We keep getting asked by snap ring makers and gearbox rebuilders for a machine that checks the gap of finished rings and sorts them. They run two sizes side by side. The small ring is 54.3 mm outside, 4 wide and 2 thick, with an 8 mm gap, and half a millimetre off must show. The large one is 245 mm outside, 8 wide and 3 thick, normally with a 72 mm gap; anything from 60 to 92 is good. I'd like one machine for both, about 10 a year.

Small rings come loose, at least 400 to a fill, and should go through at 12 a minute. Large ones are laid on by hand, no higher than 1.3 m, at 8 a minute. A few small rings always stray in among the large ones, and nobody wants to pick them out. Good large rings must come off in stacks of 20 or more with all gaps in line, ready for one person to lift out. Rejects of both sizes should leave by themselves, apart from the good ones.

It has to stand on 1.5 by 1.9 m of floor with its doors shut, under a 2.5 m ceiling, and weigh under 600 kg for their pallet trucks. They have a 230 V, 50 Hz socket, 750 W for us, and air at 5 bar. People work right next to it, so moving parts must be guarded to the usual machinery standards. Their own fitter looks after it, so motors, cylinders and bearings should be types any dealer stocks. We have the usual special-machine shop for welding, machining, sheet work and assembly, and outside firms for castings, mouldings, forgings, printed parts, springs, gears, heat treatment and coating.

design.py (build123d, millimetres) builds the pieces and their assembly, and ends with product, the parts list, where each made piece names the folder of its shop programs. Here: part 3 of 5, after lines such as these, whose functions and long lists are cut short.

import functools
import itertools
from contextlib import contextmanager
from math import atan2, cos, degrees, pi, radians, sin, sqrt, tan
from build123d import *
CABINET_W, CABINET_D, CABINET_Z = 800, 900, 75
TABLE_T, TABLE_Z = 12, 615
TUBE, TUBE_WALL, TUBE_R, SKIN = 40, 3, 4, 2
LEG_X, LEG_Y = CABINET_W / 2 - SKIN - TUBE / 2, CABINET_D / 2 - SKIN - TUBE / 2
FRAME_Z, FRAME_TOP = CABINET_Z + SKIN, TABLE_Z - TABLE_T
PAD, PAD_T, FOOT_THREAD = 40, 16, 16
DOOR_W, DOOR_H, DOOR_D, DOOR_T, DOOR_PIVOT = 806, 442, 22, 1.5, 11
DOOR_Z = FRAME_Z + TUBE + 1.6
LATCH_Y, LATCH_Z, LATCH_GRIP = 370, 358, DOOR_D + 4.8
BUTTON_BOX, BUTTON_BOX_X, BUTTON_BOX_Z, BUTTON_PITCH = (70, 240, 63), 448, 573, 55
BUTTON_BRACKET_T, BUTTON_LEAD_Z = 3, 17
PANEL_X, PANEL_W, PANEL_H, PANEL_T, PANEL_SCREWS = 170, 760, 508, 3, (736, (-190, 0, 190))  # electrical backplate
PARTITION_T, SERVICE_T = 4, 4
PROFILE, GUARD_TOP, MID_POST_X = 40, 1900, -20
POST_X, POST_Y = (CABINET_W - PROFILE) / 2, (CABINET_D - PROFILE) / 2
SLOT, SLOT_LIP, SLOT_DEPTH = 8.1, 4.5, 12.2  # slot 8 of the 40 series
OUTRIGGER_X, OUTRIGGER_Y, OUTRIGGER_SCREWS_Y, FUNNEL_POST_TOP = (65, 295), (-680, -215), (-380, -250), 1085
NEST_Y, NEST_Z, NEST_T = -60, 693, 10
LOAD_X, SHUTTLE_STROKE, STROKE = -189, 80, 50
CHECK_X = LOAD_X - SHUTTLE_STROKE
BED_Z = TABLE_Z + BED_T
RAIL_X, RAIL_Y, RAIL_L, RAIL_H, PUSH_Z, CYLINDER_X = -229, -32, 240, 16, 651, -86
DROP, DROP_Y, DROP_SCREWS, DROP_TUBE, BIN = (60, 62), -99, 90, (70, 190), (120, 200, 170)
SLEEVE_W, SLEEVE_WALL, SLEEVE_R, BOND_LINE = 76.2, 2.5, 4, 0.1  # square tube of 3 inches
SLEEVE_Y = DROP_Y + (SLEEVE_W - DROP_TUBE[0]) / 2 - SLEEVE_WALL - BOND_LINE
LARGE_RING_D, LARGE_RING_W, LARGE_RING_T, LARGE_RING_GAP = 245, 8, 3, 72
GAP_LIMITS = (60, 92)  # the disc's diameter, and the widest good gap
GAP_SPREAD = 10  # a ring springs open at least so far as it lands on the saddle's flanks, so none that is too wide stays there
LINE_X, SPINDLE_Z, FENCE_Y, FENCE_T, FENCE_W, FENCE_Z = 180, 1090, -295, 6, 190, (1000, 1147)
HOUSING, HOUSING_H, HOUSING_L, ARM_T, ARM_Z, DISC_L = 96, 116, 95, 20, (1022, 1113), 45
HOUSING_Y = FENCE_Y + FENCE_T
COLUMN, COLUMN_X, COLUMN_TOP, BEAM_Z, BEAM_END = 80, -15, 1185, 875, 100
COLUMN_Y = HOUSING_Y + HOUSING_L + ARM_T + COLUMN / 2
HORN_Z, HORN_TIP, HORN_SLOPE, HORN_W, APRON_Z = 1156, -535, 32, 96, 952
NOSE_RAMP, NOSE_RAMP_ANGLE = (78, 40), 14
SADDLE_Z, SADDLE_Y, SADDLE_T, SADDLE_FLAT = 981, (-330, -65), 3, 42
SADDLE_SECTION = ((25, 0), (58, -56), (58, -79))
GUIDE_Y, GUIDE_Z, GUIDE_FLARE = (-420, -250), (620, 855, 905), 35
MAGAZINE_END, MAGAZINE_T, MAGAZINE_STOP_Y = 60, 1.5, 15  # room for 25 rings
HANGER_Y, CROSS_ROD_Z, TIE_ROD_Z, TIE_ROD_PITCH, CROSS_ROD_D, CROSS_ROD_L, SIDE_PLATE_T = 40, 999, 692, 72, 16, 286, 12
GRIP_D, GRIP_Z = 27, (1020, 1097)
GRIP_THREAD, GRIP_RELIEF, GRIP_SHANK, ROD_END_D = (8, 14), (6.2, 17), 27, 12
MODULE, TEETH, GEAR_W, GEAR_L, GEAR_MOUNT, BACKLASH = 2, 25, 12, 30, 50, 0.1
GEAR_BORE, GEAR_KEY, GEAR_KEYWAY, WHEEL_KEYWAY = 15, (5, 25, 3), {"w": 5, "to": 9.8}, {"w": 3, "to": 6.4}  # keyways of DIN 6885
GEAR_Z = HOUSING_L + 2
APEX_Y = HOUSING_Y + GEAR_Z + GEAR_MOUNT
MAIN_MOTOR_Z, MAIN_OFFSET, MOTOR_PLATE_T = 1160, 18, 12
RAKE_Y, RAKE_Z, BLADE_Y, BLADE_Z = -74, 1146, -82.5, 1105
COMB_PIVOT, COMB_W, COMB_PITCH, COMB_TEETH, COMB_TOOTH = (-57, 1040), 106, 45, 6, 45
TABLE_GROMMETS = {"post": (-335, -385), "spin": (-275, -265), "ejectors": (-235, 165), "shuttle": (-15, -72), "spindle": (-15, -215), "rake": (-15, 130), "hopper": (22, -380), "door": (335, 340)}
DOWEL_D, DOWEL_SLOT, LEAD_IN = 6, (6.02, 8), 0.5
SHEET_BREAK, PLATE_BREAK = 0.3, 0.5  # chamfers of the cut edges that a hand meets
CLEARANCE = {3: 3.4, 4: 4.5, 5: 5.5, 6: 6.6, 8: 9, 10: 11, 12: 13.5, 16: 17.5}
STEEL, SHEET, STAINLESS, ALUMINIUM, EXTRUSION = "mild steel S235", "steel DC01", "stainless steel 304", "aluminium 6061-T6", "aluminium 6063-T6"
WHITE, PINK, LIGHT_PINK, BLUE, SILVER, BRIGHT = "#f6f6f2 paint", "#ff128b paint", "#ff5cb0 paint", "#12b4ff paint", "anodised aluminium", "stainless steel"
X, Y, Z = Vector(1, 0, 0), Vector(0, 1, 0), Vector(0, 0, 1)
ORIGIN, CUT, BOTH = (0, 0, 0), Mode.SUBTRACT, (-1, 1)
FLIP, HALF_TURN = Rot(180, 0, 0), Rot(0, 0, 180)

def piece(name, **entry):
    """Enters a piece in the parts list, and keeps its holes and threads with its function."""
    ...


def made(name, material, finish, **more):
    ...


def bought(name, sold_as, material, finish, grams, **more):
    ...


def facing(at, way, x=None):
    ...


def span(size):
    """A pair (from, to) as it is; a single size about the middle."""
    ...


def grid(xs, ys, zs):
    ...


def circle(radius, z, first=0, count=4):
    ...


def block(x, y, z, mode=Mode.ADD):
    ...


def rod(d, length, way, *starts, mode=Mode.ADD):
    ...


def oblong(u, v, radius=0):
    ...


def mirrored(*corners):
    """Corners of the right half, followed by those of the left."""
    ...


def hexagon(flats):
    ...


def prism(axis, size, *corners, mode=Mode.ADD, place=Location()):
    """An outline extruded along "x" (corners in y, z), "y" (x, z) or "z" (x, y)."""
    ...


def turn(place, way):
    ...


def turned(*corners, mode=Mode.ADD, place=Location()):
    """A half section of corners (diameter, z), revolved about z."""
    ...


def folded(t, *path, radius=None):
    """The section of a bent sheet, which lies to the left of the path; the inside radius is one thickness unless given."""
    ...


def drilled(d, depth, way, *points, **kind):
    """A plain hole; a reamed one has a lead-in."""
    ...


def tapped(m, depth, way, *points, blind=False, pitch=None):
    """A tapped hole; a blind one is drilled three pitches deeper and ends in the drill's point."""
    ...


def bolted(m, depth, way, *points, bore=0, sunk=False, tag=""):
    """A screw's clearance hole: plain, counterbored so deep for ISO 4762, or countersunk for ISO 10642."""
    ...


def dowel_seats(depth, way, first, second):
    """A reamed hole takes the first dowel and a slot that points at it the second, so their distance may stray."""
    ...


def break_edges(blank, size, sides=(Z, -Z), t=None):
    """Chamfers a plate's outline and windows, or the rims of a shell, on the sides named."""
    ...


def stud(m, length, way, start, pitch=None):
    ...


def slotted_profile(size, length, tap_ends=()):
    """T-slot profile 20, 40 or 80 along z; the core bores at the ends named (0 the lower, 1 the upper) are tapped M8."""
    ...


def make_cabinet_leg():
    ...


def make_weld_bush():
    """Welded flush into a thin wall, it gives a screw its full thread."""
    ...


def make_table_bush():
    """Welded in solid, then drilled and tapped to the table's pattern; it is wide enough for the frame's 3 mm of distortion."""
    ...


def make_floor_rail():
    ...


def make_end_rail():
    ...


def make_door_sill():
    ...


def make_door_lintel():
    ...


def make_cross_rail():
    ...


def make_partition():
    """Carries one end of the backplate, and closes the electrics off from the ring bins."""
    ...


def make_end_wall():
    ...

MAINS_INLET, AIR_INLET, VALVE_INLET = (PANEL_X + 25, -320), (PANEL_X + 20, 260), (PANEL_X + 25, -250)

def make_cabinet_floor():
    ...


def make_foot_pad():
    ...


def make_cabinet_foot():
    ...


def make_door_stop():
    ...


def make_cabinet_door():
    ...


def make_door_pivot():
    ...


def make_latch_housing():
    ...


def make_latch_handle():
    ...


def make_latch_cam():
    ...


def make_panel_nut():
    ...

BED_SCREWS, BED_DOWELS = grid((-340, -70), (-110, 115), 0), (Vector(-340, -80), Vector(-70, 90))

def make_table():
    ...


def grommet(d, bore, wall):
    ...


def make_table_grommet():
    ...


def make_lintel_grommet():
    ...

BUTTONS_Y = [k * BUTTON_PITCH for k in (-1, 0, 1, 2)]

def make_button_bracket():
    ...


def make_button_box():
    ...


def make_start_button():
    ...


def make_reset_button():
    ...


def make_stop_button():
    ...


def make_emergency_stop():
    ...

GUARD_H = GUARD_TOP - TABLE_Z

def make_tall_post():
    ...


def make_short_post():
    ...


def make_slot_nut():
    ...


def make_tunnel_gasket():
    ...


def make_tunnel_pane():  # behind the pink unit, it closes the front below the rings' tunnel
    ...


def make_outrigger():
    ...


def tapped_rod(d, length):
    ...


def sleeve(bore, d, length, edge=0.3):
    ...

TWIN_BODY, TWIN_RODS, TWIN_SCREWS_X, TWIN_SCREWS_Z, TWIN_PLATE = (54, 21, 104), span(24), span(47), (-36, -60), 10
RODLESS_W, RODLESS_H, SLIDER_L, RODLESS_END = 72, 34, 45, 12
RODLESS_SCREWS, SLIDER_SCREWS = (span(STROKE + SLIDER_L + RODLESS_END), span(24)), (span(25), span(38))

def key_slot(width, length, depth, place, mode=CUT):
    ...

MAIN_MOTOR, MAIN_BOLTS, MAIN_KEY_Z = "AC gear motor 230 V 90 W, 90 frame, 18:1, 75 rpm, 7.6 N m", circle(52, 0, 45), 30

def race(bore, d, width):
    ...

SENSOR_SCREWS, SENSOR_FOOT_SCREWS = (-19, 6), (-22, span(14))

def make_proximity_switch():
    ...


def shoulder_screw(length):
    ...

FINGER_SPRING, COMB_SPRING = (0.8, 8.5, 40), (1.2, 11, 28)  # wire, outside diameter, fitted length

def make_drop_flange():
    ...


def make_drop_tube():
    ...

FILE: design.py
@made("Drop sleeve", "acrylic", "clear")
def make_drop_sleeve():  # leads the rings on to 5 mm above their bin
    bore, length = SLEEVE_W - 2 * SLEEVE_WALL, (FRAME_Z + BIN[2] + 5 - FRAME_TOP, 27 - DROP_TUBE[1])
    with BuildPart() as tube:
        prism("z", length, *oblong(SLEEVE_W, SLEEVE_W, SLEEVE_R))
        prism("z", length, *oblong(bore, bore, SLEEVE_R - SLEEVE_WALL), mode=CUT)
    return tube.part


@bought("Ring bin", "small parts bin 200 x 120 x 170", "PP", "grey plastic", 260)
def make_ring_bin():
    w, d, h = BIN
    with BuildPart() as box:
        prism("z", (0, h), *oblong(w, d, 8))
        prism("z", (2, h), *oblong(w - 4, d - 4, 6), mode=CUT)
    return box.part


@made("Bin locator", STEEL, WHITE)
def make_bin_locator():
    """Both bins stand in it under their sleeves; each slides out to the back by itself."""
    w, front = BIN[0] + 2, -BIN[1] / 2 - 1
    with BuildPart() as fence:
        prism("z", (0, 6), *mirrored((w + 6, front - 12, 3), (w + 6, front + 70), (w + 3, front + 70), (w, front + 60), (w, front)))
    return fence.part


# Large-ring station. A ring slides down the horn and hangs on the turning disc by its own weight, until its gap comes to the top and it drops astride the saddle.
# Too wide a gap falls past the saddle onto the table

def column_bolts(z):
    bolted(8, COLUMN, -X, *grid(COLUMN / 2, span(PROFILE), [z + v for v in span(PROFILE)]), bore=13)


@made("Tall column", EXTRUSION, WHITE)
def make_tall_column():
    with BuildPart() as column:
        slotted_profile(COLUMN, (0, COLUMN_TOP - TABLE_Z), [0])
        break_edges(column, SHEET_BREAK, [Z])
        column_bolts(BEAM_Z - TABLE_Z)
    return column.part


@made("Short column", EXTRUSION, WHITE)
def make_short_column():
    with BuildPart() as column:
        slotted_profile(COLUMN, (0, BEAM_Z - COLUMN / 2 - TABLE_Z), [0, 1])
    return column.part


@made("Beam", EXTRUSION, WHITE)
def make_beam():
    length = BEAM_END - COLUMN_Y - COLUMN / 2
    with BuildPart() as beam:
        slotted_profile(COLUMN, (0, length), [0])
        column_bolts(length - COLUMN / 2)
    return beam.part


HOUSING_SCREWS, FENCE_SCREWS = (span(76), span(90)), grid(span(40), 46, 0) + grid(span(84), -10, 0)
PLATE_SCREWS, PLATE_DOWELS, HANGER_SCREWS, COMB_NOTCH = (12, 60), 36, (34, 84), -24  # along and below the main shaft


@made("Spindle arm", ALUMINIUM, SILVER)
def make_spindle_arm():
    """Carries the housing, and holds its rear bearing in."""
    column, w, h, (low, high) = COLUMN_X - LINE_X, HOUSING / 2, HOUSING_H / 2 - 1, (z - SPINDLE_Z for z in ARM_Z)
    with BuildPart() as arm:
        prism("y", (0, ARM_T), (column - COLUMN / 2, low), (-w - 14, low), (-w - 14, COMB_NOTCH, 6), (-w, COMB_NOTCH, 6), (-w, -h), (w, -h), (w, h), (-w, h), (-w, high, 6), (column - COLUMN / 2, high))
        rod(64, ARM_T, Y, ORIGIN, mode=CUT)
        bolted(6, ARM_T, Y, *grid([column + x for x in span(PROFILE)], 0, (low + 15, high - 15)), tag="column")
        bolted(8, ARM_T, -Y, *grid(HOUSING_SCREWS[0], ARM_T, HOUSING_SCREWS[1]), bore=9, tag="housing")
    return arm.part


@made("Spindle housing", ALUMINIUM, SILVER)
def make_spindle_housing():
    with BuildPart() as housing:
        prism("z", (0, HOUSING_L), *oblong(HOUSING, HOUSING_H))
        turned((0, 0), (64, 0), (64, 4), (71.99, 4), (71.99, HOUSING_L - 0.8), (73.6, HOUSING_L), (0, HOUSING_L), mode=CUT)  # 72 K7 for two bearings 6306
        tapped(8, 17, -Z, *grid(*HOUSING_SCREWS, HOUSING_L), blind=True)
        tapped(4, 11, Z, *FENCE_SCREWS, blind=True)
        tapped(6, 14, -Y, *grid(HOUSING_SCREWS[0], HOUSING_H / 2, PLATE_SCREWS), blind=True)
        drilled(DOWEL_D, 10, -Y, *grid(HOUSING_SCREWS[0], HOUSING_H / 2, PLATE_DOWELS), ream=True)
        tapped(6, 13, Y, *grid(0, -HOUSING_H / 2, HANGER_SCREWS), blind=True)
    return housing.part


@made("Bearing spacer", ALUMINIUM, "aluminium")
def make_bearing_spacer():
    return race(64, 71.8, HOUSING_L - 4 - 2 * 19)

DISC_D, DISC_SCREWS, DISC_RECESS = GAP_LIMITS[0], circle(9, 0, 60, 3), (30.15, 3, 0.8)


@made("Main shaft", "steel C45", "bright steel")
def make_main_shaft():
    top = GEAR_Z + GEAR_L
    with BuildPart() as shaft:  # bearing seats 30 k6
        turned((0, -7), (28.6, -7), (30.01, -6), (30.01, 23), (38, 23), (38, HOUSING_L - 19), (30.01, HOUSING_L - 19), (30.01, GEAR_Z - 1), (28.6, GEAR_Z), (GEAR_BORE - 0.02, GEAR_Z), (GEAR_BORE - 0.02, top - 0.7), (13.6, top), (0, top))
        key_slot(*GEAR_KEY, facing((GEAR_BORE / 2, 0, GEAR_Z + GEAR_L / 2), X, Z))
        tapped(5, 11, Z, *(p - Z * 7 for p in DISC_SCREWS), blind=True)
    return shaft.part


@bought("Mitre gear", "mitre gear, module 2, 25 teeth, bore 15 H7 with keyway and M5 set screw hole", "steel C45", "blackened steel", 250)
def make_mitre_gear():
    pitch, slant, involute = MODULE * TEETH / 2, sin(radians(45)), lambda t: t - atan2(t, 1)
    cone = pitch / slant  # from the apex to the pitch circle, and the pitch radius on the back cone
    base, root, inner = cone * cos(radians(20)), cone - 1.25 * MODULE, 1 - GEAR_W / cone
    half = lambda r: (pi * MODULE / 2 + BACKLASH) / (2 * cone) - involute(tan(radians(20))) + involute(sqrt(max((r / base) ** 2 - 1, 0)))
    tip, drop = pitch + MODULE * slant, pitch - MODULE * slant
    with BuildPart() as gap:
        for share in (inner - 0.1, 1.1):
            at = lambda r, side: ((r * cos(half(r)) - cone) * share, side * r * sin(half(r)) * share)
            with BuildSketch(Plane((pitch * share, 0, GEAR_MOUNT - pitch * share), x_dir=X + Z, z_dir=X - Z)):
                with BuildLine():
                    for side in BOTH:
                        ThreePointArc(*(at(r, side) for r in (base, cone, cone + 1.2 * MODULE)))
                    Polyline(at(base, -1), at(root, -1), at(root, 1), at(base, 1))
                    Line(*(at(cone + 1.2 * MODULE, side) for side in BOTH))
                make_face()
        loft(ruled=True)
    with BuildPart() as gear:
        turned((0, 0), (36, 0), (36, GEAR_MOUNT - drop - tip + 18), (2 * tip, GEAR_MOUNT - drop), (2 * tip * inner, GEAR_MOUNT - drop * inner), (26, GEAR_L), (0, GEAR_L))
        with PolarLocations(0, TEETH):
            add(gap.part, mode=CUT)
        drilled(GEAR_BORE, GEAR_L, Z, ORIGIN, ream=True)
        block((3, GEAR_KEYWAY["to"]), GEAR_KEYWAY["w"], (0, GEAR_L), CUT)
        tapped(5, 11, -Y, (0, 18, 9))
    return gear.part


@made("Friction disc", "case-hardening steel 16MnCr5", "bright steel")
def make_friction_disc():
    """Case-hardened; its rim rolls a ring by the bore at 235 mm a second, once round in 3 seconds."""
    pilot, depth, corner = DISC_RECESS
    with BuildPart() as disc:
        turned((0, 0), (DISC_D, 0), (DISC_D, DISC_L - 0.5), (DISC_D - 1, DISC_L), (pilot, DISC_L), (pilot, DISC_L - depth, corner), (0, DISC_L - depth))
        bolted(5, DISC_L - 3, Z, *DISC_SCREWS, sunk=True)
    return disc.part


GEAR_GUARD_Y, GEAR_GUARD_L, GEAR_GUARD_SCREWS = APEX_Y - 2, 58, (span(84), span(20))


@made("Motor plate", ALUMINIUM, SILVER)
def make_motor_plate():
    """Dowelled to the housing, it sets the mesh of the mitre gears."""
    apex = APEX_Y - HOUSING_Y
    with BuildPart() as plate:
        prism("z", (-MOTOR_PLATE_T, 0), *oblong(HOUSING, (0, apex + 29), 3))
        rod(34.1, MOTOR_PLATE_T, -Z, (0, apex), mode=CUT)  # pilot of the 90 frame gearhead
        tapped(6, MOTOR_PLATE_T, -Z, *(p + Y * (apex - MAIN_OFFSET) for p in MAIN_BOLTS))
        bolted(6, MOTOR_PLATE_T, -Z, *grid(HOUSING_SCREWS[0], PLATE_SCREWS, 0), bore=7)
        dowel_seats(MOTOR_PLATE_T, -Z, *grid(HOUSING_SCREWS[0], PLATE_DOWELS, 0))
        tapped(4, MOTOR_PLATE_T, -Z, *(p + Y * (GEAR_GUARD_Y - HOUSING_Y) for p in grid(*GEAR_GUARD_SCREWS, 0)))
    return plate.part


@made("Gear guard", SHEET, WHITE)
def make_gear_guard():
    """Two of these hang from the motor plate and meet under the gears."""
    t, room = 1.5, MODULE * TEETH / 2 + 6
    under, floor = -MOTOR_PLATE_T - t, SPINDLE_Z - room - MAIN_MOTOR_Z
    with BuildPart() as guard:
        prism("y", GEAR_GUARD_L, *folded(t, (-HOUSING / 2, under), (-room, under), (-room, floor), (-0.5, floor)))
        bolted(4, t, Z, *grid(GEAR_GUARD_SCREWS[0][0], GEAR_GUARD_SCREWS[1], under))
    return guard.part


@made("Ring fence", "acetal (POM)", "#fffff0 plastic")
def make_ring_fence():
    """Stops the arriving ring on both sides of the disc, and keeps it square."""
    low, top = (z - SPINDLE_Z for z in FENCE_Z)
    with BuildPart() as fence:
        prism("z", (-FENCE_T, 0), *mirrored((COMB_W / 2 + 3, COMB_NOTCH, 4), (COMB_W / 2 + 3, low, 3), (FENCE_W / 2, low, 3), (FENCE_W / 2, top, 3)))
        rod(DISC_D + 2, FENCE_T, -Z, ORIGIN, mode=CUT)
        bolted(4, FENCE_T, Z, *(p - Z * FENCE_T for p in FENCE_SCREWS), sunk=True)
    return fence.part


@made("Sensor bracket", STAINLESS, BRIGHT)
def make_sensor_bracket():
    beam = NEST_Z - BED_Z
    with BuildPart() as bracket:
        prism("y", 28, *folded(SKIN, (-30, 0), (-5.5, 0), (-5.5, beam + 12)))
        bolted(4, SKIN, -Z, *grid(*SENSOR_FOOT_SCREWS, SKIN), tag="bed")
        bolted(3, SKIN, X, *grid(-5.5 - SKIN, 0, [beam + z for z in SENSOR_SCREWS]), tag="sensor")
    return bracket.part


@made("Proximity bracket", STAINLESS, BRIGHT)
def make_proximity_bracket():
    with BuildPart() as bracket:
        prism("x", 30, *folded(SKIN, (0, 30), (0, 0), (23, 0)))
        bolted(4, SKIN, -Y, *grid(span(16), SKIN, 22))
        drilled(6.3, SKIN, Z, (0, 14, 0))
    return bracket.part


PROBE_Z = CROSS_ROD_Z - 27


@made("Side plate", ALUMINIUM, SILVER)
def make_side_plate():
    """The magazine's rod lies in its notch."""
    t, pitch, rod_z, notch = SIDE_PLATE_T, span(TIE_ROD_PITCH), CROSS_ROD_Z - TABLE_Z, ROD_END_D / 2 + 0.2
    with BuildPart() as plate:
        prism("x", (0, t), *mirrored((pitch[1] + 12, 0), (pitch[1] + 12, rod_z + 15, 8), (notch + 6, rod_z + 15), (notch, rod_z + 4), (notch, rod_z - ROD_END_D / 2, 3)))
        bolted(8, t, -X, *grid(t, pitch, TIE_ROD_Z - TABLE_Z), sunk=True, tag="rods")
        bolted(6, t, X, *grid(0, 0, [BEAM_Z - TABLE_Z + z for z in span(PROFILE)]), tag="beam")
        tapped(4, t, X, *grid(0, span(16), PROBE_Z - 22 - TABLE_Z))
        tapped(6, 15, Z, *grid(t / 2, pitch, 0), blind=True)
    return plate.part


@made("Cross rod", "steel C45", "bright steel")
def make_cross_rod():
    return tapped_rod(CROSS_ROD_D, CROSS_ROD_L)


def flank(width):
    """The point of the saddle's flank at which it is so wide."""
    (x0, _), (x1, z1), _ = SADDLE_SECTION
    return width / 2, z1 * (width / 2 - x0) / (x1 - x0)


DISC_SENSOR = facing((-sum(SENSOR_SCREWS) / 2, FENCE_Y + 21, SPINDLE_Z + DISC_D / 2 - LARGE_RING_D + 1.5 * LARGE_RING_W - SADDLE_Z), X, Z)  # sees the foot of a ring that hangs on the disc
DISC_SENSOR_SCREWS = [(DISC_SENSOR * Pos(5.5 + SADDLE_T, 0, z)).position for z in SENSOR_SCREWS]
DROP_SENSOR_FOOT = Pos(-16, HOUSING_Y + 21, DISC_SENSOR_SCREWS[0].Z - SADDLE_T) * FLIP
DROP_SENSOR = DROP_SENSOR_FOOT * Pos(0, 0, NEST_Z - BED_Z)  # the belt waits until it has seen the ring's foot fall past
SADDLE_LEADS = grid(-12, [HOUSING_Y + HOUSING_L + ARM_T + y for y in (8, 22)], 0)


@made("Saddle", STAINLESS, BRIGHT)
def make_saddle():
    with BuildPart() as saddle:
        prism("y", SADDLE_Y, *folded(SADDLE_T, *mirrored(flank(GAP_LIMITS[1] + GAP_SPREAD), SADDLE_SECTION[0]), radius=4))
        prism("y", (HOUSING_Y, SADDLE_Y[1]), *folded(SADDLE_T, *mirrored(*reversed(SADDLE_SECTION)), radius=4))
        bolted(6, SADDLE_T, Z, *grid(0, [HOUSING_Y + y for y in HANGER_SCREWS], -SADDLE_T))
        drilled(8, SADDLE_T, -Z, *SADDLE_LEADS, *((p.X, p.Y) for p in DISC_SENSOR_SCREWS))  # ways of the sensors' leads, the upper one's screws and their driver
    return saddle.part


@bought("Saddle grommet", "rubber cable grommet for an 8 mm hole in 3 mm sheet", "rubber", "black rubber", 1, flexible=True)
def make_saddle_grommet():
    return grommet(8, 4, SADDLE_T)


@made("Saddle tie", STAINLESS, BRIGHT)
def make_saddle_tie():
    with BuildPart() as tie:
        block(2 * (SADDLE_SECTION[-1][0] - SADDLE_T), 30, (0, SADDLE_T))
    return tie.part


@made("Swing stop", STAINLESS, BRIGHT)
def make_swing_stop():
    """Closes the front of the saddle's skirts; the foot of the arriving ring swings against its pad."""
    (w, top), face, low = SADDLE_SECTION[1], HOUSING_Y - SADDLE_T, DISC_SENSOR_SCREWS[0].Z - SADDLE_T
    with BuildPart() as stop:
        prism("x", 2 * w, *folded(SADDLE_T, (face, top), (face, low), (face + 26, low)))
        prism("z", (low, low + SADDLE_T), *oblong((-w, DROP_SENSOR_FOOT.position.X), (face + 20, face + 38), 3))  # seat of the drop sensor's bracket
        bolted(3, SADDLE_T, -Z, *DISC_SENSOR_SCREWS)
        tapped(4, SADDLE_T, Z, *((DROP_SENSOR_FOOT * Pos(p)).position for p in grid(*SENSOR_FOOT_SCREWS, 0)))
    return stop.part


@made("Stop pad", "rubber", "black rubber")
def make_stop_pad():
    w, top = SADDLE_SECTION[1]
    with BuildPart() as pad:
        prism("y", (FENCE_Y, HOUSING_Y - SADDLE_T), *oblong(2 * w, (top - 26, top), 2))
    return pad.part


HORN_FOOT = Vector(SADDLE_Y[0], SPINDLE_Z + DISC_D / 2 + 4 - SADDLE_Z)
HORN_BROW = Vector(HORN_FOOT.X - (HORN_Z - SADDLE_Z - HORN_FOOT.Y) / tan(radians(HORN_SLOPE)), HORN_Z - SADDLE_Z)


@made("Horn", STAINLESS, BRIGHT)
def make_horn():
    """Wider than a ring's gap, so that it catches the ring however it lies, and leads it down onto the disc."""
    with BuildPart() as horn:
        prism("x", HORN_W, *folded(SKIN, HORN_FOOT, HORN_BROW, (HORN_TIP, HORN_BROW.Y), radius=4))
    return horn.part


@made("Horn cheek", STAINLESS, BRIGHT)
def make_horn_cheek():
    """Carries the horn, and keeps a ring's end from hooking under it."""
    brow, top, back = HORN_BROW.X - SKIN * tan(radians(HORN_SLOPE / 2)), HORN_BROW.Y - SKIN, SADDLE_Y[0] - SADDLE_T
    foot = top - (back - brow) * tan(radians(HORN_SLOPE))
    with BuildPart() as side:
        prism("x", SKIN, (HORN_TIP + 40, top), (brow, top, 4), (back, foot), (back, top - 110), (HORN_TIP + 124, top - 88, 20), (HORN_TIP + 40, top - 2))
    return side.part


@made("Horn apron", STAINLESS, BRIGHT)
def make_horn_apron():
    """Stands on the saddle's front; the ring drops between it and the fence."""
    y, axis = (SADDLE_Y[0] - SADDLE_T, SADDLE_Y[0]), SPINDLE_Z - SADDLE_Z
    with BuildPart() as apron:
        prism("y", y, *mirrored((HORN_W / 2, APRON_Z - SADDLE_Z, 3), (HORN_W / 2, HORN_FOOT.Y - SKIN)))
        rod(DISC_D + 2, SADDLE_T, Y, (0, y[0], axis), mode=CUT)
        block(24, y, (axis, HORN_FOOT.Y), CUT)
    return apron.part


@made("Nose ramp", STAINLESS, BRIGHT)
def make_nose_ramp():
    """Sheds the ends of a dropping ring off the saddle's flat top."""
    with BuildPart() as ramp:
        block((0, SKIN), NOSE_RAMP[1], (0, NOSE_RAMP[0]))
    return ramp.part


@made("Drop guide", STAINLESS, BRIGHT)
def make_drop_guide():
    """One on each side checks the sway of the dropping ring, so that both its ends meet the saddle."""
    (low, knee, top), length = GUIDE_Z, GUIDE_Y[1] - GUIDE_Y[0]
    with BuildPart() as guide:
        prism("y", length, *folded(SKIN, (GUIDE_FLARE, top), (0, knee), (0, low)))
        bolted(6, SKIN, -X, *grid(SKIN, span(length - 30), TABLE_Z + PROFILE / 2))
    return guide.part


@made("Saddle hanger", ALUMINIUM, SILVER)
def make_saddle_hanger():
    """Hangs the saddle under the housing; the rings' gaps pass it."""
    h = SPINDLE_Z - HOUSING_H / 2 - SADDLE_Z
    with BuildPart() as hanger:
        block(40, 90, (0, h))
        drilled(CLEARANCE[6], h, Z, *grid(0, [y - HOUSING_L / 2 for y in HANGER_SCREWS], 0))
    return hanger.part


@made("Magazine ledge", STAINLESS, BRIGHT)
def make_magazine_ledge():
    with BuildPart() as ledge:
        prism("z", (-SADDLE_T, 0), *mirrored((SADDLE_FLAT / 2, -25), (SADDLE_FLAT / 2, 15, 5)))
    return ledge.part


MAGAZINE_Z = SADDLE_Z - SADDLE_T + MAGAZINE_T


@made("Magazine", STAINLESS, BRIGHT)
def make_magazine():
    """Goes on from the saddle, a step lower. The comb packs 25 rings on it with 18 N; then it is lifted out by its grip, all gaps in line."""
    with BuildPart() as magazine:
        prism("y", (SADDLE_Y[1] + 1, MAGAZINE_END), *folded(MAGAZINE_T, *mirrored(*reversed(SADDLE_SECTION)), radius=4))
        break_edges(magazine, SHEET_BREAK, (Y, -Y, -Z), MAGAZINE_T)
        bolted(6, MAGAZINE_T, Z, *grid(0, [HANGER_Y + y for y in span(28)], -MAGAZINE_T))
    return magazine.part


@made("Magazine stop", STAINLESS, BRIGHT)
def make_magazine_stop():
    x, z = flank(GAP_LIMITS[1])
    with BuildPart() as stop:
        prism("y", (0, SADDLE_T), *mirrored(SADDLE_SECTION[0], (x, z), (x + 7, z), (x + 1, -8, 3), (x - 13, 6, 3)))
    return stop.part


@made("Magazine hanger", ALUMINIUM, SILVER)
def make_magazine_hanger():
    h, axis = GRIP_Z[0] - MAGAZINE_Z, CROSS_ROD_Z - MAGAZINE_Z
    with BuildPart() as hanger:
        block(40, 40, (0, h))
        drilled(CROSS_ROD_D + 0.1, 40, X, (-20, 0, axis), ream=True)
        tapped(6, 13, Z, *grid(0, span(28), 0), blind=True)
        drilled(CLEARANCE[8], h - axis, -Z, (0, 0, h))
    return hanger.part


@made("Magazine rod", "steel C45", "bright steel")
def make_magazine_rod():
    shoulder, end = CROSS_ROD_L / 2 - 0.5, CROSS_ROD_L / 2 + SIDE_PLATE_T
    half = (0, end), (ROD_END_D - 1.6, end), (ROD_END_D, end - 0.8), (ROD_END_D, shoulder), (CROSS_ROD_D - 2, shoulder), (CROSS_ROD_D, shoulder - 1)
    with BuildPart() as bar:
        turned(*half, *((d, -z) for d, z in reversed(half)))
        tapped(GRIP_THREAD[0], CROSS_ROD_D, -X, (CROSS_ROD_D / 2, 0, 0))
    return bar.part


@made("Clamp grip", "stainless steel 303", BRIGHT)
def make_clamp_grip():
    """The magazine's handle. Screwed into the rod, it clamps this in the hanger; its shoulder seats on the hanger and takes the bending."""
    (m, length), (neck, relief), top = GRIP_THREAD, GRIP_RELIEF, GRIP_SHANK + GRIP_Z[1] - GRIP_Z[0]
    with BuildPart() as grip:
        stud(m, length, Z, ORIGIN)
        turned((0, length), (neck, length), (neck, relief), (m, relief), (m, GRIP_SHANK), (GRIP_D, GRIP_SHANK), (GRIP_D, top - 1), (GRIP_D - 2, top), (0, top))
        chamfer(grip.edges().sort_by(Axis.Z)[0], 0.9)
    return grip.part


@made("Rake mount", ALUMINIUM, SILVER)
def make_rake_mount():
    with BuildPart() as mount:
        prism("x", (0, 12), *oblong((COLUMN_Y - RAKE_Y - 32, 64), (-64, COLUMN_TOP - RAKE_Z), 3))
        bolted(5, 12, X, *grid(0, *RODLESS_SCREWS), sunk=True, tag="cylinder")
        bolted(6, 12, -X, *grid(12, [COLUMN_Y - RAKE_Y + y for y in span(PROFILE)], -52), tag="column")
    return mount.part


@made("Rake carrier", ALUMINIUM, SILVER)
def make_rake_carrier():
    with BuildPart() as carrier:
        prism("x", (0, 8), *oblong(44, 70, 3))
        bolted(4, 8, -X, *grid(8, *SLIDER_SCREWS), tag="slider")
        bolted(5, 8, X, *grid(0, 0, (-8, 16)), sunk=True, tag="arm")
    return carrier.part


RAKE_ARM_X = COLUMN_X + COLUMN / 2 + 12 + RODLESS_H + 8


@made("Rake arm", ALUMINIUM, SILVER)
def make_rake_arm():
    with BuildPart() as arm:
        block((RAKE_ARM_X - LINE_X, 29), 12, (-18, 26))
        tapped(5, 14, X, *grid(RAKE_ARM_X - LINE_X, 0, (-8, 16)), blind=True)
        tapped(4, 12, -Y, *grid(TWIN_SCREWS_X, 6, [BLADE_Z - z - RAKE_Z for z in TWIN_SCREWS_Z]))
    return arm.part


YOKE_Z, YOKE_W, COMB_TOP, COMB_STOP_Y = BLADE_Z - TWIN_PLATE - 12, COMB_W - 2 * SKIN - 21, 15, COMB_PIVOT[0] - 44


@made("Comb yoke", ALUMINIUM, SILVER)
def make_comb_yoke():
    pivot = COMB_PIVOT[0] - BLADE_Y
    with BuildPart() as yoke:
        block(YOKE_W, (-28, pivot + 12), (0, 12))
        bolted(4, 12, Z, *grid(span(40), 0, 0), bore=6)
        tapped(4, 12, Z, (0, COMB_STOP_Y - BLADE_Y))
        for side in BOTH:
            tapped(4, 12, X * -side, *grid(side * YOKE_W / 2, [pivot + y for y in span(12)], 6), blind=True)
    return yoke.part


@made("Comb ear", ALUMINIUM, SILVER)
def make_comb_ear():
    up = YOKE_Z - COMB_PIVOT[1]
    with BuildPart() as ear:
        prism("x", (0, 10), *mirrored((12, -11, 8), (12, up + 12)))
        drilled(14, 10, -X, (10, 0, 0), ream=True)
        bolted(4, 10, -X, *grid(10, span(12), up + 6), sunk=True)
    return ear.part


@bought("Bush 10", "sintered bronze bush 10 x 14 x 10", "sintered bronze", "bronze", 5)
def make_bush_10():
    return sleeve(10, 14.04, 10)  # outside s7


@made("Comb pin", "stainless steel 303", BRIGHT)
def make_comb_pin():
    with BuildPart() as pin:
        turned((0, 0), (9.4, 0), (9.96, 0.3), (9.96, 11), (14, 11), (14, 14.5), (13, 15), (0, 15))
        tapped(5, 15, Z, ORIGIN)
    return pin.part


@made("Comb", STAINLESS, BRIGHT)
def make_comb():
    """Waits behind the fence while a ring drops, then walks the rings along the saddle, one pitch a stroke. It lifts if a tooth lands on one, but not under the rake's full force."""
    first, bar, stop = SADDLE_Y[0] - 6 - COMB_PIVOT[0], COMB_TOP - 5, COMB_STOP_Y - COMB_PIVOT[0]
    teeth = [(first + k * COMB_PITCH + y, z) for k in range(COMB_TEETH) for y, z in ((-10, 0), (-2, -COMB_TOOTH), (0, -COMB_TOOTH), (0, 0))]
    with BuildPart() as comb:
        prism("y", (first - 10, 12), *folded(SKIN, *mirrored((COMB_W / 2, -COMB_TOOTH), (COMB_W / 2, COMB_TOP))))
        prism("x", COMB_W, *teeth[:-1], (teeth[-1][0], -11), (12, -11, 5), (12, bar, 3), (stop + 26, bar), (stop + 26, COMB_TOP), (stop - 12, COMB_TOP), (stop - 12, bar), (first - 10, bar, 3), mode=Mode.INTERSECT)
        for side in BOTH:
            bolted(5, SKIN, X * -side, (side * COMB_W / 2, 0, 0))
        key_slot(5.6, 9.6, SKIN, facing((0, stop - 1.5, COMB_TOP), Z, Y))
    return comb.part


@bought("Comb stop", "shoulder screw 5 x 30, M4", "steel", "ground steel", 7)
def make_comb_stop():
    return shoulder_screw(COMB_SPRING[2] + SKIN)


@made("Comb spring", "spring steel", "bright steel")
def make_comb_spring():
    wire, d, length = COMB_SPRING
    return race(d - 2 * wire, d, length)


# Electrics and valves, on a backplate behind the locked right-hand door; main switch and air unit outside, under the right outrigger

PANEL_Z, PANEL_FACE = (FRAME_Z + FRAME_TOP) / 2, PANEL_T / 2
DIN_RAILS, DIN_RAIL_L = grid((-235, 5), 130, PANEL_FACE) + grid(-235, -130, PANEL_FACE), 238
CONTROLLERS, CAPACITORS = grid((180, 250, 320), 130, PANEL_FACE), grid((-75, -30), -130, PANEL_FACE)
MANIFOLD_AT, MANIFOLD_SCREWS, VALVES = Vector(110, -130, PANEL_FACE), span(132), [19 * (k - 2.5) for k in range(6)]
SERVICE, ISOLATOR_AT, REGULATOR_AT = facing((OUTRIGGER_X[1] - 55, -565, TABLE_Z), X, Y), Vector(0, -70), Vector(0, -190)
WINDOW, WINDOWS, EARTH_AT = (196, 36), (Vector(-235, -60, PANEL_FACE), Vector(110, -195, PANEL_FACE)), Vector(-290, -210, PANEL_FACE)


@made("Backplate", STEEL, "zinc steel")
def make_backplate():
    with BuildPart() as plate:
        prism("z", PANEL_T, *oblong(PANEL_W, PANEL_H, 5))
        bolted(5, PANEL_T, -Z, *grid(span(PANEL_SCREWS[0]), PANEL_SCREWS[1], PANEL_FACE))
        drilled(8.5, PANEL_T, -Z, *CAPACITORS)
        for p in WINDOWS:
            prism("z", (-PANEL_T, 0), *oblong(*WINDOW, 8), place=Pos(p), mode=CUT)
        tapped(4, PANEL_T, -Z, *(p + X * x for p in DIN_RAILS for x in span(200)), *(p + Y * y for p in CONTROLLERS for y in span(152)), *grid(span(560), 0, PANEL_FACE),
               *(MANIFOLD_AT + X * x for x in MANIFOLD_SCREWS), EARTH_AT)
    return plate.part


@made("Service plate", STEEL, WHITE)
def make_service_plate():
    slot = OUTRIGGER_X[1] - SERVICE.position.X
    with BuildPart() as plate:
        prism("x", 100, *folded(SERVICE_T, (REGULATOR_AT.Y - 20, -SERVICE_T), (0, -SERVICE_T), (0, slot + 15)))
        bolted(6, SERVICE_T, Y, *grid(span(70), -SERVICE_T, slot))
        tapped(4, SERVICE_T, -Z, *(ISOLATOR_AT + Y * y for y in span(100)), *(REGULATOR_AT + Vector(x, 32) for x in span(60)))
    return plate.part


@bought("Window grommet", "oblong rubber grommet with slit membrane for a 196 x 36 cut-out in 3 mm plate", "rubber", "black rubber", 14, flexible=True)
def make_window_grommet():  # the membrane closes round the cables, and is left out
    rim = lambda more: oblong(WINDOW[0] + 2 * more, WINDOW[1] + 2 * more, 8 + more)
    with BuildPart() as grommet:
        for z, more in (((0, 2), 3), ((-PANEL_T, 0), 0), ((-PANEL_T - 2, -PANEL_T), 0.6)):
            prism("z", z, *rim(more))
        prism("z", 20, *rim(-2.5), mode=CUT)
    return grommet.part


@bought("DIN rail", "top-hat rail EN 60715 35 x 7.5, 238 long", "steel", "zinc steel", 80)
def make_din_rail():
    with BuildPart() as rail:
        prism("x", DIN_RAIL_L, *mirrored((13.5, 0), (13.5, 6.5), (17.5, 6.5), (17.5, 7.5), (12.5, 7.5), (12.5, 1)))
        bolted(4, 1, -Z, *grid(span(200), 0, 1))
    return rail.part


def rail_module(width, height, depth):
    with BuildPart() as module:
        prism("x", width, *mirrored((17.55, 7.5), (17.55, 6.45), (17, 6.45), (17.9, 3), (height / 2, 3), (height / 2, depth - 18), (height / 2 - 14, depth - 18), (height / 2 - 14, depth)))
    return module.part


@bought("Isolator", "enclosed main switch 2 pole 230 V 20 A, IP65, padlockable handle, with two cable glands", "PC", "red plastic", 280)
def make_isolator():
    with BuildPart() as switch:
        prism("z", (0, 2), *oblong(24, 112, 4))
        prism("z", (0, 62), *oblong(64, 86, 5))
        rod(48, 10, Z, (0, 0, 62))
        prism("z", (72, 90), *oblong(12, 46, 4))
        rod(22, 104, X, (-52, 0, 45))
        bolted(4, 2, -Z, *grid(0, span(100), 2))
    return switch.part


@bought("Breakers", "circuit breakers 230 V, C10 and three C4, for DIN rail", "PA6", "light grey plastic", 440)
def make_breakers():
    return rail_module(72, 82, 76)


@bought("Contactor", "contactor 4 pole 230 V 9 A, coil 24 V, for DIN rail", "PA6", "dark grey plastic", 480)
def make_contactor():
    return rail_module(45, 78, 100)


@bought("Safety relay", "safety relay 24 V, two channels, manual reset, for DIN rail", "PA6", "yellow plastic", 190)
def make_safety_relay():
    return rail_module(22.5, 100, 120)


@bought("Power supply", "power supply 230 V to 24 V 5 A 120 W for DIN rail", "aluminium", "aluminium", 600)
def make_power_supply():
    return rail_module(40, 125, 113)


@bought("PLC", "PLC 24 V, 24 inputs (2 of them fast), 16 transistor outputs 0.5 A, for DIN rail", "PC-ABS", "dark grey plastic", 600)
def make_plc():
    return rail_module(150, 90, 90)


@bought("Motor relays", "two motor relays 230 V 6 A, coils 24 V, on DIN rail sockets", "PA6", "light grey plastic", 160)
def make_motor_relays():
    return rail_module(46, 78, 70)


@bought("Terminals", "row of 54 three-wire terminal blocks 1.5 mm2 with earth terminals, for DIN rail", "PA6", "grey plastic", 320)
def make_terminals():
    return rail_module(190, 56, 48)


@bought("Wiring duct", "slotted wiring duct 40 x 60, 640 long", "PVC", "grey plastic", 300)
def make_wiring_duct():
    with BuildPart() as duct:
        prism("x", 640, *mirrored((20, 0), (20, 60), (18.5, 60), (18.5, 2)))
        with Locations(*grid(range(-300, 301, 20), 0, 36)):
            Box(8, 40, 48, mode=CUT)
        bolted(4, 2, -Z, *grid(span(560), 0, 2))
    return duct.part


@bought("Vibrator controller", "vibrator controller 230 V 5 A, 40 to 120 Hz, enabled and set over the PLC's bus", "aluminium", "light grey paint", 650)
def make_vibrator_controller():
    with BuildPart() as box:
        block(58, 166, (0, 2))
        block(58, 138, (2, 105))
        block(36, (22, 42), (104, 105), CUT)
        bolted(4, 2, -Z, *grid(0, span(152), 2))
    return box.part


def capacitor(d, height):
    with BuildPart() as case:
        rod(d, height, Z, ORIGIN)
        stud(8, 12, -Z, ORIGIN)
    return case.part


@bought("Spin capacitor", "motor run capacitor 1.5 uF 450 V with two-core cable and M8 stud", "PP", "white plastic", 35)
def make_spin_capacitor():
    return capacitor(25, 55)


@bought("Main capacitor", "motor run capacitor 6.3 uF 450 V with two-core cable and M8 stud", "PP", "white plastic", 65)
def make_main_capacitor():
    return capacitor(30, 70)


@bought("Valve manifold", "manifold of six 5/2 solenoid valves 24 V 2.5 W, with push-in fittings and silencers", "aluminium", "aluminium", 1120)
def make_valve_manifold():
    with BuildPart() as manifold:
        block(144, 58, (0, 22))
        with Locations(*grid(VALVES, 18, 36)):
            Box(18, 100, 28)
        rod(11, 14, Z, *grid(VALVES, span(16), 50))
        rod(14, 16, X, (72, -16, 11))
        bolted(4, 22, -Z, *grid(MANIFOLD_SCREWS, 0, 22), bore=1.5)
    return manifold.part


@bought("Filter regulator", "filter regulator G1/4, 5 bar, with gauge, lockable shut-off and 24 V dump valve", "aluminium", "dark grey paint", 620)
def make_filter_regulator():
    with BuildPart() as unit:
        block(84, (-20, 40), (0, 2))
        block(84, 40, (2, 52))
        rod(36, 75, -Y, (-20, -20, 28))  # bowl
        rod(28, 36, Y, (-8, 20, 34))  # knob
        rod(38, 16, Z, (-20, 0, 52))  # gauge
        rod(14, 112, X, (-56, 0, 28))
        bolted(4, 2, -Z, *grid(span(60), 32, 2))
    return unit.part


PLUG_D = 36
PLUG_AT = Vector(SERVICE.position.X + 45, -560, PLUG_D / 2)


def bulkhead(bore):
    with BuildPart() as fitting:
        prism("z", (0, 6), *hexagon(24))
        turned((0, 6), (22, 6), (22, 24, 4), (0, 24))
        stud(20, 10, -Z, ORIGIN, pitch=1.5)
        rod(bore, 34, Z, (0, 0, -10), mode=CUT)
    return fitting.part


@bought("Mains gland", "cable gland M20 x 1.5 for a 9 mm cord", "PA6", "grey plastic", 12)
def make_mains_gland():
    return bulkhead(9)


@bought("Air inlet", "bulkhead push-in union M20 x 1.5 for 8 mm tube", "brass", "nickel", 40)
def make_air_inlet():
    return bulkhead(8)


@bought("Mains plug", "mains plug 230 V 16 A with earth", "PVC", "white plastic", 60)
def make_mains_plug():
    with BuildPart() as plug:
        turned((0, 0), (14, 0), (18, 20), (PLUG_D, 32), (PLUG_D, 60), (0, 60))
        rod(4.8, 19, Z, *grid(span(19), 0, 60))  # pins of CEE 7/7
    return plug.part


@bought("Gland nut", "lock nut M20 x 1.5", "brass", "nickel", 8)
def make_gland_nut():
    with BuildPart() as nut:
        prism("z", (0, 5), *hexagon(26))
        tapped(20, 5, Z, ORIGIN, pitch=1.5)
    return nut.part


@bought("Small gland", "cable gland M12 x 1.5 for a 6 mm cable", "PA6", "light grey plastic", 4)
def make_small_gland():
    with BuildPart() as gland:
        prism("z", (0, 4), *hexagon(15))
        turned((0, 4), (15, 4), (15, 20, 3), (0, 20))
        stud(12, 8, -Z, ORIGIN, pitch=1.5)
        rod(6, 28, Z, (0, 0, -8), mode=CUT)
    return gland.part


@bought("Small gland nut", "lock nut M12 x 1.5", "brass", "nickel", 3)
def make_small_gland_nut():
    with BuildPart() as nut:
        prism("z", (0, 4), *hexagon(15))
        tapped(12, 4, Z, ORIGIN, pitch=1.5)
    return nut.part


# Fasteners

CAP, BUTTON, SUNK, GRUB, STUD, NUT, THIN_NUT = "ISO4762", "ISO7380", "ISO10642", "ISO4026", "ROD", "ISO4032", "ISO4035"


@functools.cache
def screw(kind, m, length):
    title = {CAP: "Cap screw", BUTTON: "Button screw", SUNK: "Countersunk screw", GRUB: "Set screw", STUD: "Stud"}[kind]

    @piece(f"{title} M{m}x{length}", bought=f"{kind} M{m}x{length}")
    def make_screw():
        cap, button = {3: 5.5, 4: 7, 5: 8.5, 6: 10, 8: 13, 10: 16, 12: 18, 16: 24}[m], {3: 5.7, 4: 7.6, 5: 9.5, 6: 10.5, 8: 14}.get(m)
        head = {CAP: [(m, 0), (cap, 0), (cap, m)], BUTTON: [(m, 0), (button, 0), (button, 0.1 * m), (0.8 * m, 0.55 * m)], SUNK: [(m, -0.62 * m), (2.24 * m, 0)]}.get(kind, [(m, 0)])
        with BuildPart() as part:
            turned((0, -length), (m, -length), *head, (0, head[-1][1]))
            if kind != STUD:
                prism("z", (head[-1][1] - 0.4 * m, head[-1][1]), *hexagon(m * (0.8 if kind == CAP else 0.55)), mode=CUT)
        return part.part
    return make_screw


@functools.cache
def nut(kind, m, fine=""):
    @piece(f"{'Nut' if kind == NUT else 'Thin nut'} M{m}{fine}", bought=f"{kind} M{m}{fine}")
    def make_nut():
        height = {4: 3.2, 5: 4.7, 6: 5.2, 8: 6.8, 12: 10.8}[m] if kind == NUT else m / 2
        with BuildPart() as part:
            prism("z", (0, height), *hexagon({4: 7, 5: 8, 6: 10, 8: 13, 10: 16, 12: 18, 16: 24}[m]))
            rod(m, height, Z, ORIGIN, mode=CUT)
        return part.part
    return make_nut


WASHER_T, LUG_T, LUG_MOUTH, STUD_FLANGE = 1, 0.8, Vector(0, 14, 2.4), 1


@piece("Washer", bought="ISO7089 M5")
def make_washer():
    return race(5.3, 10, WASHER_T)


@piece("Pane washer", bought="ISO7089 M6")
def make_pane_washer():
    return race(6.4, 12, 1.6)


@piece("Dowel", bought="ISO2338 6x16")
def make_dowel():
    with BuildPart() as pin:
        rod(DOWEL_D, 16, Z, ORIGIN)
        chamfer(pin.edges().filter_by(GeomType.CIRCLE), 0.6)
    return pin.part


@bought("Earth stud", "weld stud M4 x 10, ISO 13918 PT, steel 4.8, copper plated", STEEL, "copper plated steel", 0.88)
def make_earth_stud():
    with BuildPart() as pin:
        turned((0, 0), (5.5, 0), (5.5, STUD_FLANGE), (3.5, STUD_FLANGE), (3.5, 2), (0, 2))
        stud(4, 8, Z, (0, 0, 2))
    return pin.part


@bought("Earth lock washer", "toothed lock washer for an M4 earth screw", "spring steel", "zinc steel", 0.2)
def make_earth_lock_washer():
    return race(4.3, 8, LUG_T)


@bought("Earth lug", "crimp ring lug M4 for the earth wire", "tinned copper", "tin", 1)
def make_earth_lug():
    with BuildPart() as lug:
        prism("z", (0, LUG_T), *oblong(8, (-4, 12), 3))
        rod(4.4, 7, Y, (0, 7, 2.4))
        drilled(4.3, LUG_T, Z, ORIGIN)
    return lug.part


@piece("Door washer", bought="NYLON M8")
def make_door_washer():
    return race(8.4, 16, 1.6)


# Assembly: each call places copies and adds their step to the order.
# Screws of the feeders and of all that turns or slides are set with medium threadlocker

PLACES, COPIES, BODIES, JOINS, STEPS, SPRINGS = {}, {}, {"frame": []}, [], [[]], []


def listed(places):
    return [p if isinstance(p, Location) else Pos(p) for p in (places if isinstance(places, list) else [places])]


def copy_of(make, place, body="frame"):
    PLACES.setdefault(make.title, []).append(place)
    name = f"{make.title}-{len(PLACES[make.title])}"
    COPIES[name] = make, place, body
    BODIES.setdefault(body, []).append(name)
    return name


def fit(make, places, way=1, body="frame", travel=40, **how):
    """Puts copies in from the direction given; 1 or -1 is along each copy's own z."""
    names, ways = [copy_of(make, p, body) for p in listed(places)], {}
    for name in names:
        ways.setdefault(tuple(round(v, 5) for v in (way if isinstance(way, Vector) else turn(COPIES[name][1], Z * way))), []).append(name)
    STEPS[-1].extend({"put": together, "from": direction, "travel": travel} | how for direction, together in ways.items())
    return names


def fit_unit(way, *parts, travel=40, **how):
    """Puts in the parts (piece, place, body) of one bought unit."""
    names = [copy_of(*part) for part in parts]
    STEPS[-1].append({"put": names, "from": way, "travel": travel} | how)
    return names


@contextmanager
def aside(name, way, travel=100, **how):
    STEPS.append([])
    yield
    steps = STEPS.pop()
    STEPS[-1] += [{"group": name, "steps": steps}, {"put": ["@" + name], "from": way, "travel": travel} | how]


def seats(make, place, tag="", far=False):
    """Where the heads of a piece's screws bear, or where its screws come out."""
    make()
    return [place * facing(h["at"] + h["way"] * h["depth" if far else "seat"], -h["way"]) for h in make.holes if h.get("tag") == tag]


def fasten(names, kind, length, tag="", clear=2, washer=None):
    make, _, body = COPIES[names[0]]
    places = [seat for name in names for seat in seats(make, COPIES[name][1], tag)]
    if washer:
        fit(washer, places, body=body, travel=12)
        places = [p * Pos(0, 0, washer().bounding_box().max.Z) for p in places]
    first = next(h for h in make.holes if h.get("tag") == tag)
    return fit(screw(kind, first["screw"], length), places, body=body, travel=length + first["seat"] + clear)


def slot_nuts(make, places, along, tag=""):
    """Slides nuts to their places from the groove's open end, which lies the way and distance given."""
    mouths = [seat for place in listed(places) for seat in seats(make, place, tag, far=True)]
    fit(make_slot_nut, [facing(m.position, turn(m, Z), along) * Pos(0, 0, -SLOT_LIP) for m in mouths], along.normalized(), travel=along.length)


def mount(make, places, way, along, kind, length, tag=""):
    """Screws a piece onto a profile."""
    slot_nuts(make, places, along, tag)
    names = fit(make, places, way)
    fasten(names, kind, length, tag)
    return names


def join(kind, these, those):
    JOINS.extend([a, b, kind] for a, b in zip(these * len(those) if len(these) == 1 else these, those * len(these) if len(those) == 1 else those))


def spring(make, place, way, length, first, second):
    name, = fit(make, place, way, first, length + 20)
    SPRINGS.append({"copy": name, "from": [first, place.position], "to": [second, (place * Pos(0, 0, length)).position]})

@contextmanager
def on_studs(m, length, feet, depth, under, over, kind=THIN_NUT):
    """Height studs: locked in their seats, with a nut under and a nut over the plate that they carry."""
    at = lambda z: [Vector(p.X, p.Y, z) for p in feet]
    fit(screw(STUD, m, length), at(feet[0].Z - depth + length), travel=depth + 2)
    for z in (feet[0].Z, under - (m / 2 if kind == THIN_NUT else 0.9 * m)):
        fit(nut(kind, m), at(z), travel=length)
    yield
    fit(nut(kind, m), at(over), travel=length)


def earth(on, place):
    body = COPIES[on][2]
    join("weld", fit(make_earth_stud, place, body=body), [on])
    for k, make in enumerate((make_earth_lock_washer, make_earth_lug, nut(NUT, 4))):
        fit(make, place * Pos(0, 0, STUD_FLANGE + k * LUG_T), body=body)


def earth_screw(place, length):
    for k, make in enumerate((make_earth_lock_washer, make_earth_lug, screw(BUTTON, 4, length))):
        fit(make, place * Pos(0, 0, k * LUG_T))


FLOOR_STUD = facing((260, -290, FRAME_Z), Z, Y)  # earth studs
SILL_STUD, DOOR_STUD = facing((LEG_X - TUBE / 2, -340, FRAME_Z + TUBE / 2), -X, -Y), facing((CABINET_W / 2 - DOOR_T, -380, LATCH_Z), -X, Y)
LINTEL_STUD, TABLE_STUD = facing((LEG_X - TUBE / 2, -110, FRAME_TOP - TUBE / 2), -X, -Z), facing((330, -210, FRAME_TOP), -Z, -X)
SIDES = {"right": Location(), "left": HALF_TURN}
PANEL = facing((PANEL_X, 0, PANEL_Z), X, Y)


def build_cabinet():
    low, high = FRAME_Z + TUBE / 2, FRAME_TOP - TUBE / 2
    floor = fit(make_cabinet_floor, (0, 0, CABINET_Z))
    legs = fit(make_cabinet_leg, grid(span(2 * LEG_X), span(2 * LEG_Y), FRAME_Z))
    join("weld", floor, legs)
    for z, end_rail, side_rail in ((low, make_floor_rail, make_door_sill), (high, make_end_rail, make_door_lintel)):
        ends = fit(end_rail, [facing((0, y, z), X, Z) for y in span(2 * LEG_Y)], Z)
        join("weld", ends * 2, legs)
        right, left = fit(side_rail, [side * facing((LEG_X, 0, z), Y, X) for side in SIDES.values()], Z)
        join("weld", [left, left, right, right], legs)
        cross = fit(make_cross_rail, facing((PANEL_X - PANEL_FACE - TUBE / 2, 0, z), Y, X), Z)
        join("weld", cross, ends)
        for rail in (*ends, right, left):
            join("weld", [rail], fit(make_table_bush if rail in ends else make_weld_bush, seats(*COPIES[rail][:2], "bush"), travel=15))
    strips = fit(make_partition, [PANEL * side * Pos(0, 0, -PANEL_FACE) for side in (HALF_TURN, Location())])
    join("weld", strips * 2, ["Floor rail-1", "Floor rail-2", *ends])
    join("weld", floor, fit(make_bin_locator, (RAIL_X, DROP_Y, FRAME_Z)))
    for on, place in (("Cabinet floor-1", FLOOR_STUD), ("Door sill-1", SILL_STUD), ("Door sill-2", HALF_TURN * SILL_STUD), ("Door lintel-1", LINTEL_STUD)):
        earth(on, place)
    join("weld", fit(make_door_stop, [side * facing((CABINET_W / 2 - DOOR_D - 4, LEG_Y - TUBE / 2, LATCH_Z), X, -Z) for side in SIDES.values()]), [legs[3], legs[0]])
    for side, pair in zip(BOTH, (legs[::2], legs[1::2])):
        join("weld", fit(make_end_wall, facing((0, side * (CABINET_D - SKIN) / 2, CABINET_Z), -Y, X), Y * side), pair)
    feet = grid(span(2 * LEG_X), span(2 * LEG_Y), 0)
    join("weld", floor, fit(make_foot_pad, [p + Z * CABINET_Z for p in feet], -Z))
    fit(nut(THIN_NUT, 16), [p + Z * (CABINET_Z - PAD_T - 8) for p in feet], -Z)
    fit(make_cabinet_foot, feet, -Z, travel=100)
    for make, lock_nut, at in ((make_mains_gland, make_gland_nut, MAINS_INLET), (make_air_inlet, make_gland_nut, AIR_INLET), (make_small_gland, make_small_gland_nut, VALVE_INLET)):
        fit(make, Pos(*at, CABINET_Z) * FLIP)
        fit(lock_nut, (*at, FRAME_Z))
    with aside("backplate", X, path=[X * 10, Z * 540]):
        panel = fit(make_backplate, PANEL)
        join("snap", panel, fit(make_window_grommet, [PANEL * Pos(p) for p in WINDOWS]))
        rails = fit(make_din_rail, [PANEL * Pos(p) for p in DIN_RAILS])
        fasten(rails, BUTTON, 6)
        for make, rail, x in MODULES:
            join("snap", fit(make, PANEL * Pos(DIN_RAILS[rail] + X * x)), [rails[rail]])
        for make, places, length in ((make_wiring_duct, [Z * PANEL_FACE], 6), (make_vibrator_controller, CONTROLLERS, 6), (make_valve_manifold, [MANIFOLD_AT], 25)):
            fasten(fit(make, [PANEL * Pos(p) for p in places]), BUTTON, length)
        earth_screw(PANEL * Pos(EARTH_AT), 6)
        for make, at in zip((make_spin_capacitor, make_main_capacitor), CAPACITORS):
            fit(make, PANEL * Pos(at))
            fit(nut(NUT, 8), PANEL * Pos(at - Z * PANEL_T) * FLIP)
    fasten(panel, BUTTON, 10, clear=300)
    join("rests", fit(make_ring_bin, grid([RAIL_X + x for x in span(BIN[0] + 2)], DROP_Y, FRAME_Z)), floor)
    fit(make_mains_plug, facing(PLUG_AT, -Y, X))


MODULES = [(make_breakers, 0, -70), (make_contactor, 0, 24), (make_safety_relay, 0, 61), (make_power_supply, 0, 96), (make_plc, 1, -36), (make_motor_relays, 1, 70), (make_terminals, 2, 0)]


def build_doors():
    pivot = Pos(-DOOR_PIVOT, DOOR_PIVOT - DOOR_W / 2)
    for number, (name, side) in enumerate(SIDES.items(), 1):
        door, latch = side * Pos(CABINET_W / 2, 0, DOOR_Z), side * facing((CABINET_W / 2, LATCH_Y, LATCH_Z), X, -Z)
        fit(make_door_washer, door * pivot * Pos(0, 0, -1.6), turn(side, X))
        with aside(f"{name} door", turn(side, X), 40):
            earth(*fit(make_cabinet_door, door, body=f"{name} door"), side * DOOR_STUD)
        for place in (door * pivot * Pos(0, 0, -1.6), door * pivot * Pos(0, 0, FRAME_TOP - TUBE - DOOR_Z) * FLIP):
            fit(make_door_pivot, place, path=[turn(place, Z * 24), turn(side, X * -80)])
        fit_unit(turn(side, X), (make_latch_housing, latch, f"{name} door"), (make_latch_handle, latch, f"{name} latch"))
        fit(make_panel_nut, latch * Pos(0, 0, -DOOR_T) * FLIP, body=f"{name} door", travel=80)
        fit(make_latch_cam, latch * Pos(0, 0, -LATCH_GRIP), -1, f"{name} latch", 80)
        fit(screw(BUTTON, 5, 10), latch * Pos(0, 0, -LATCH_GRIP - 3) * FLIP, body=f"{name} latch", travel=80)
        bracket = fit(make_button_bracket, side * Pos(LEG_X + TUBE / 2, 0, BUTTON_BOX_Z), turn(side, X))
        fasten(bracket, BUTTON, 12, "frame")
        join("snap", [f"Door lintel-{number}"], fit(make_lintel_grommet, side * facing((LEG_X + TUBE / 2 + BUTTON_BRACKET_T, 0, BUTTON_BOX_Z + BUTTON_LEAD_Z), X), travel=50))
        box = side * Pos(BUTTON_BOX_X, 0, BUTTON_BOX_Z)
        fit(make_button_box, box)
        fasten(bracket, BUTTON, 12, "box")
        for y, make in zip(BUTTONS_Y, (make_stop_button, make_emergency_stop, make_reset_button, make_start_button)):
            fit(make, box * Pos(0, y, BUTTON_BOX[2]), travel=56)


COLUMN_FACE = COLUMN_X + COLUMN / 2


def build_table():
    with aside("table", Z):
        table = fit(make_table, (0, 0, TABLE_Z))
        earth(*table, TABLE_STUD)
        fit(make_tall_post, grid(POST_X, span(2 * POST_Y), TABLE_Z))
        fit(make_short_post, grid(-POST_X, span(2 * POST_Y), TABLE_Z) + grid(MID_POST_X, -POST_Y, TABLE_Z))
        fit(make_tall_column, facing((COLUMN_X, COLUMN_Y, TABLE_Z), Z, -Y))
        fit(make_short_column, (COLUMN_X, BEAM_END - COLUMN / 2, TABLE_Z))
        fasten(table, SUNK, 30, "posts")
        fasten(fit(make_beam, facing((COLUMN_X, COLUMN_Y + COLUMN / 2, BEAM_Z), Y, Z), Z), CAP, 85)
        fasten(["Tall column-1"], CAP, 85)
        plates = [Pos(LINE_X, HANGER_Y, TABLE_Z) * side * Pos(CROSS_ROD_L / 2, 0) for side in SIDES.values()]
        slot_nuts(make_side_plate, plates[1], Y * 100, "beam")
        with aside("magazine stand", Z):
            sides = fit(make_side_plate, plates[0], X)
            fit(make_cross_rod, [facing((LINE_X, HANGER_Y + y, TIE_ROD_Z), X) for y in span(TIE_ROD_PITCH)], -X)
            sides += fit(make_side_plate, plates[1], -X)
            fasten(sides, SUNK, 25, "rods")
            fasten(fit(make_proximity_bracket, PROBE, X), BUTTON, 8)
            fit(make_proximity_switch, PROBE * Pos(0, 14, -18))
            fit(nut(THIN_NUT, 6), [PROBE * Pos(0, 14, SKIN), PROBE * Pos(0, 14) * FLIP])
        fasten(table, CAP, 25, "side plates")
        fasten(sides[1:], CAP, 22, "beam")
        fit(make_outrigger, [facing((x, OUTRIGGER_Y[0], TABLE_Z + PROFILE / 2), Y, Z) for x in OUTRIGGER_X], Z)
        slot_nuts(make_table, (0, 0, TABLE_Z), Y * -600, "outriggers")
        fasten(table, CAP, 22, "outriggers")
        for side in SIDES.values():
            mount(make_drop_guide, Pos(LINE_X, sum(GUIDE_Y) / 2) * side * Pos(OUTRIGGER_X[1] + PROFILE / 2 - LINE_X, 0), Z, Y * 220, BUTTON, 12)
        with aside("drop tubes", -Z):
            flange = fit(make_drop_flange, (RAIL_X, DROP_Y, FRAME_TOP))
            tubes = fit(make_drop_tube, grid((CHECK_X, LOAD_X), DROP_Y, FRAME_TOP - 3), -Z)
            join("weld", flange, tubes)
            join("glue", fit(make_drop_sleeve, grid((CHECK_X, LOAD_X), SLEEVE_Y, FRAME_TOP), -Z), tubes)  # a loose fit, bonded to the tube's masked front face with acrylic adhesive
        fasten(flange, BUTTON, 10)
        join("snap", table, fit(make_table_grommet, [Vector(*p, TABLE_Z) for p in TABLE_GROMMETS.values()]))
    fasten(table, SUNK, 20, "frame")
    join("press", fit(make_dowel, [p + Z * (TABLE_Z - 9) for p in BED_DOWELS]), table)
    strips = []
    for post, x, side in (("Short post-3", MID_POST_X, -1), ("Tall post-1", POST_X, 1)):
        strips += fit(make_tunnel_gasket, Pos(x - side * PROFILE / 2, -POST_Y, TABLE_Z) * Rot(0, 0, -90 * side), X * -side, travel=15)
        join("snap", strips[-1:], [post])
    join("clamp", fit(make_tunnel_pane, facing((0, -POST_Y, TABLE_Z), -Y, X), Z, travel=GUARD_H), strips)
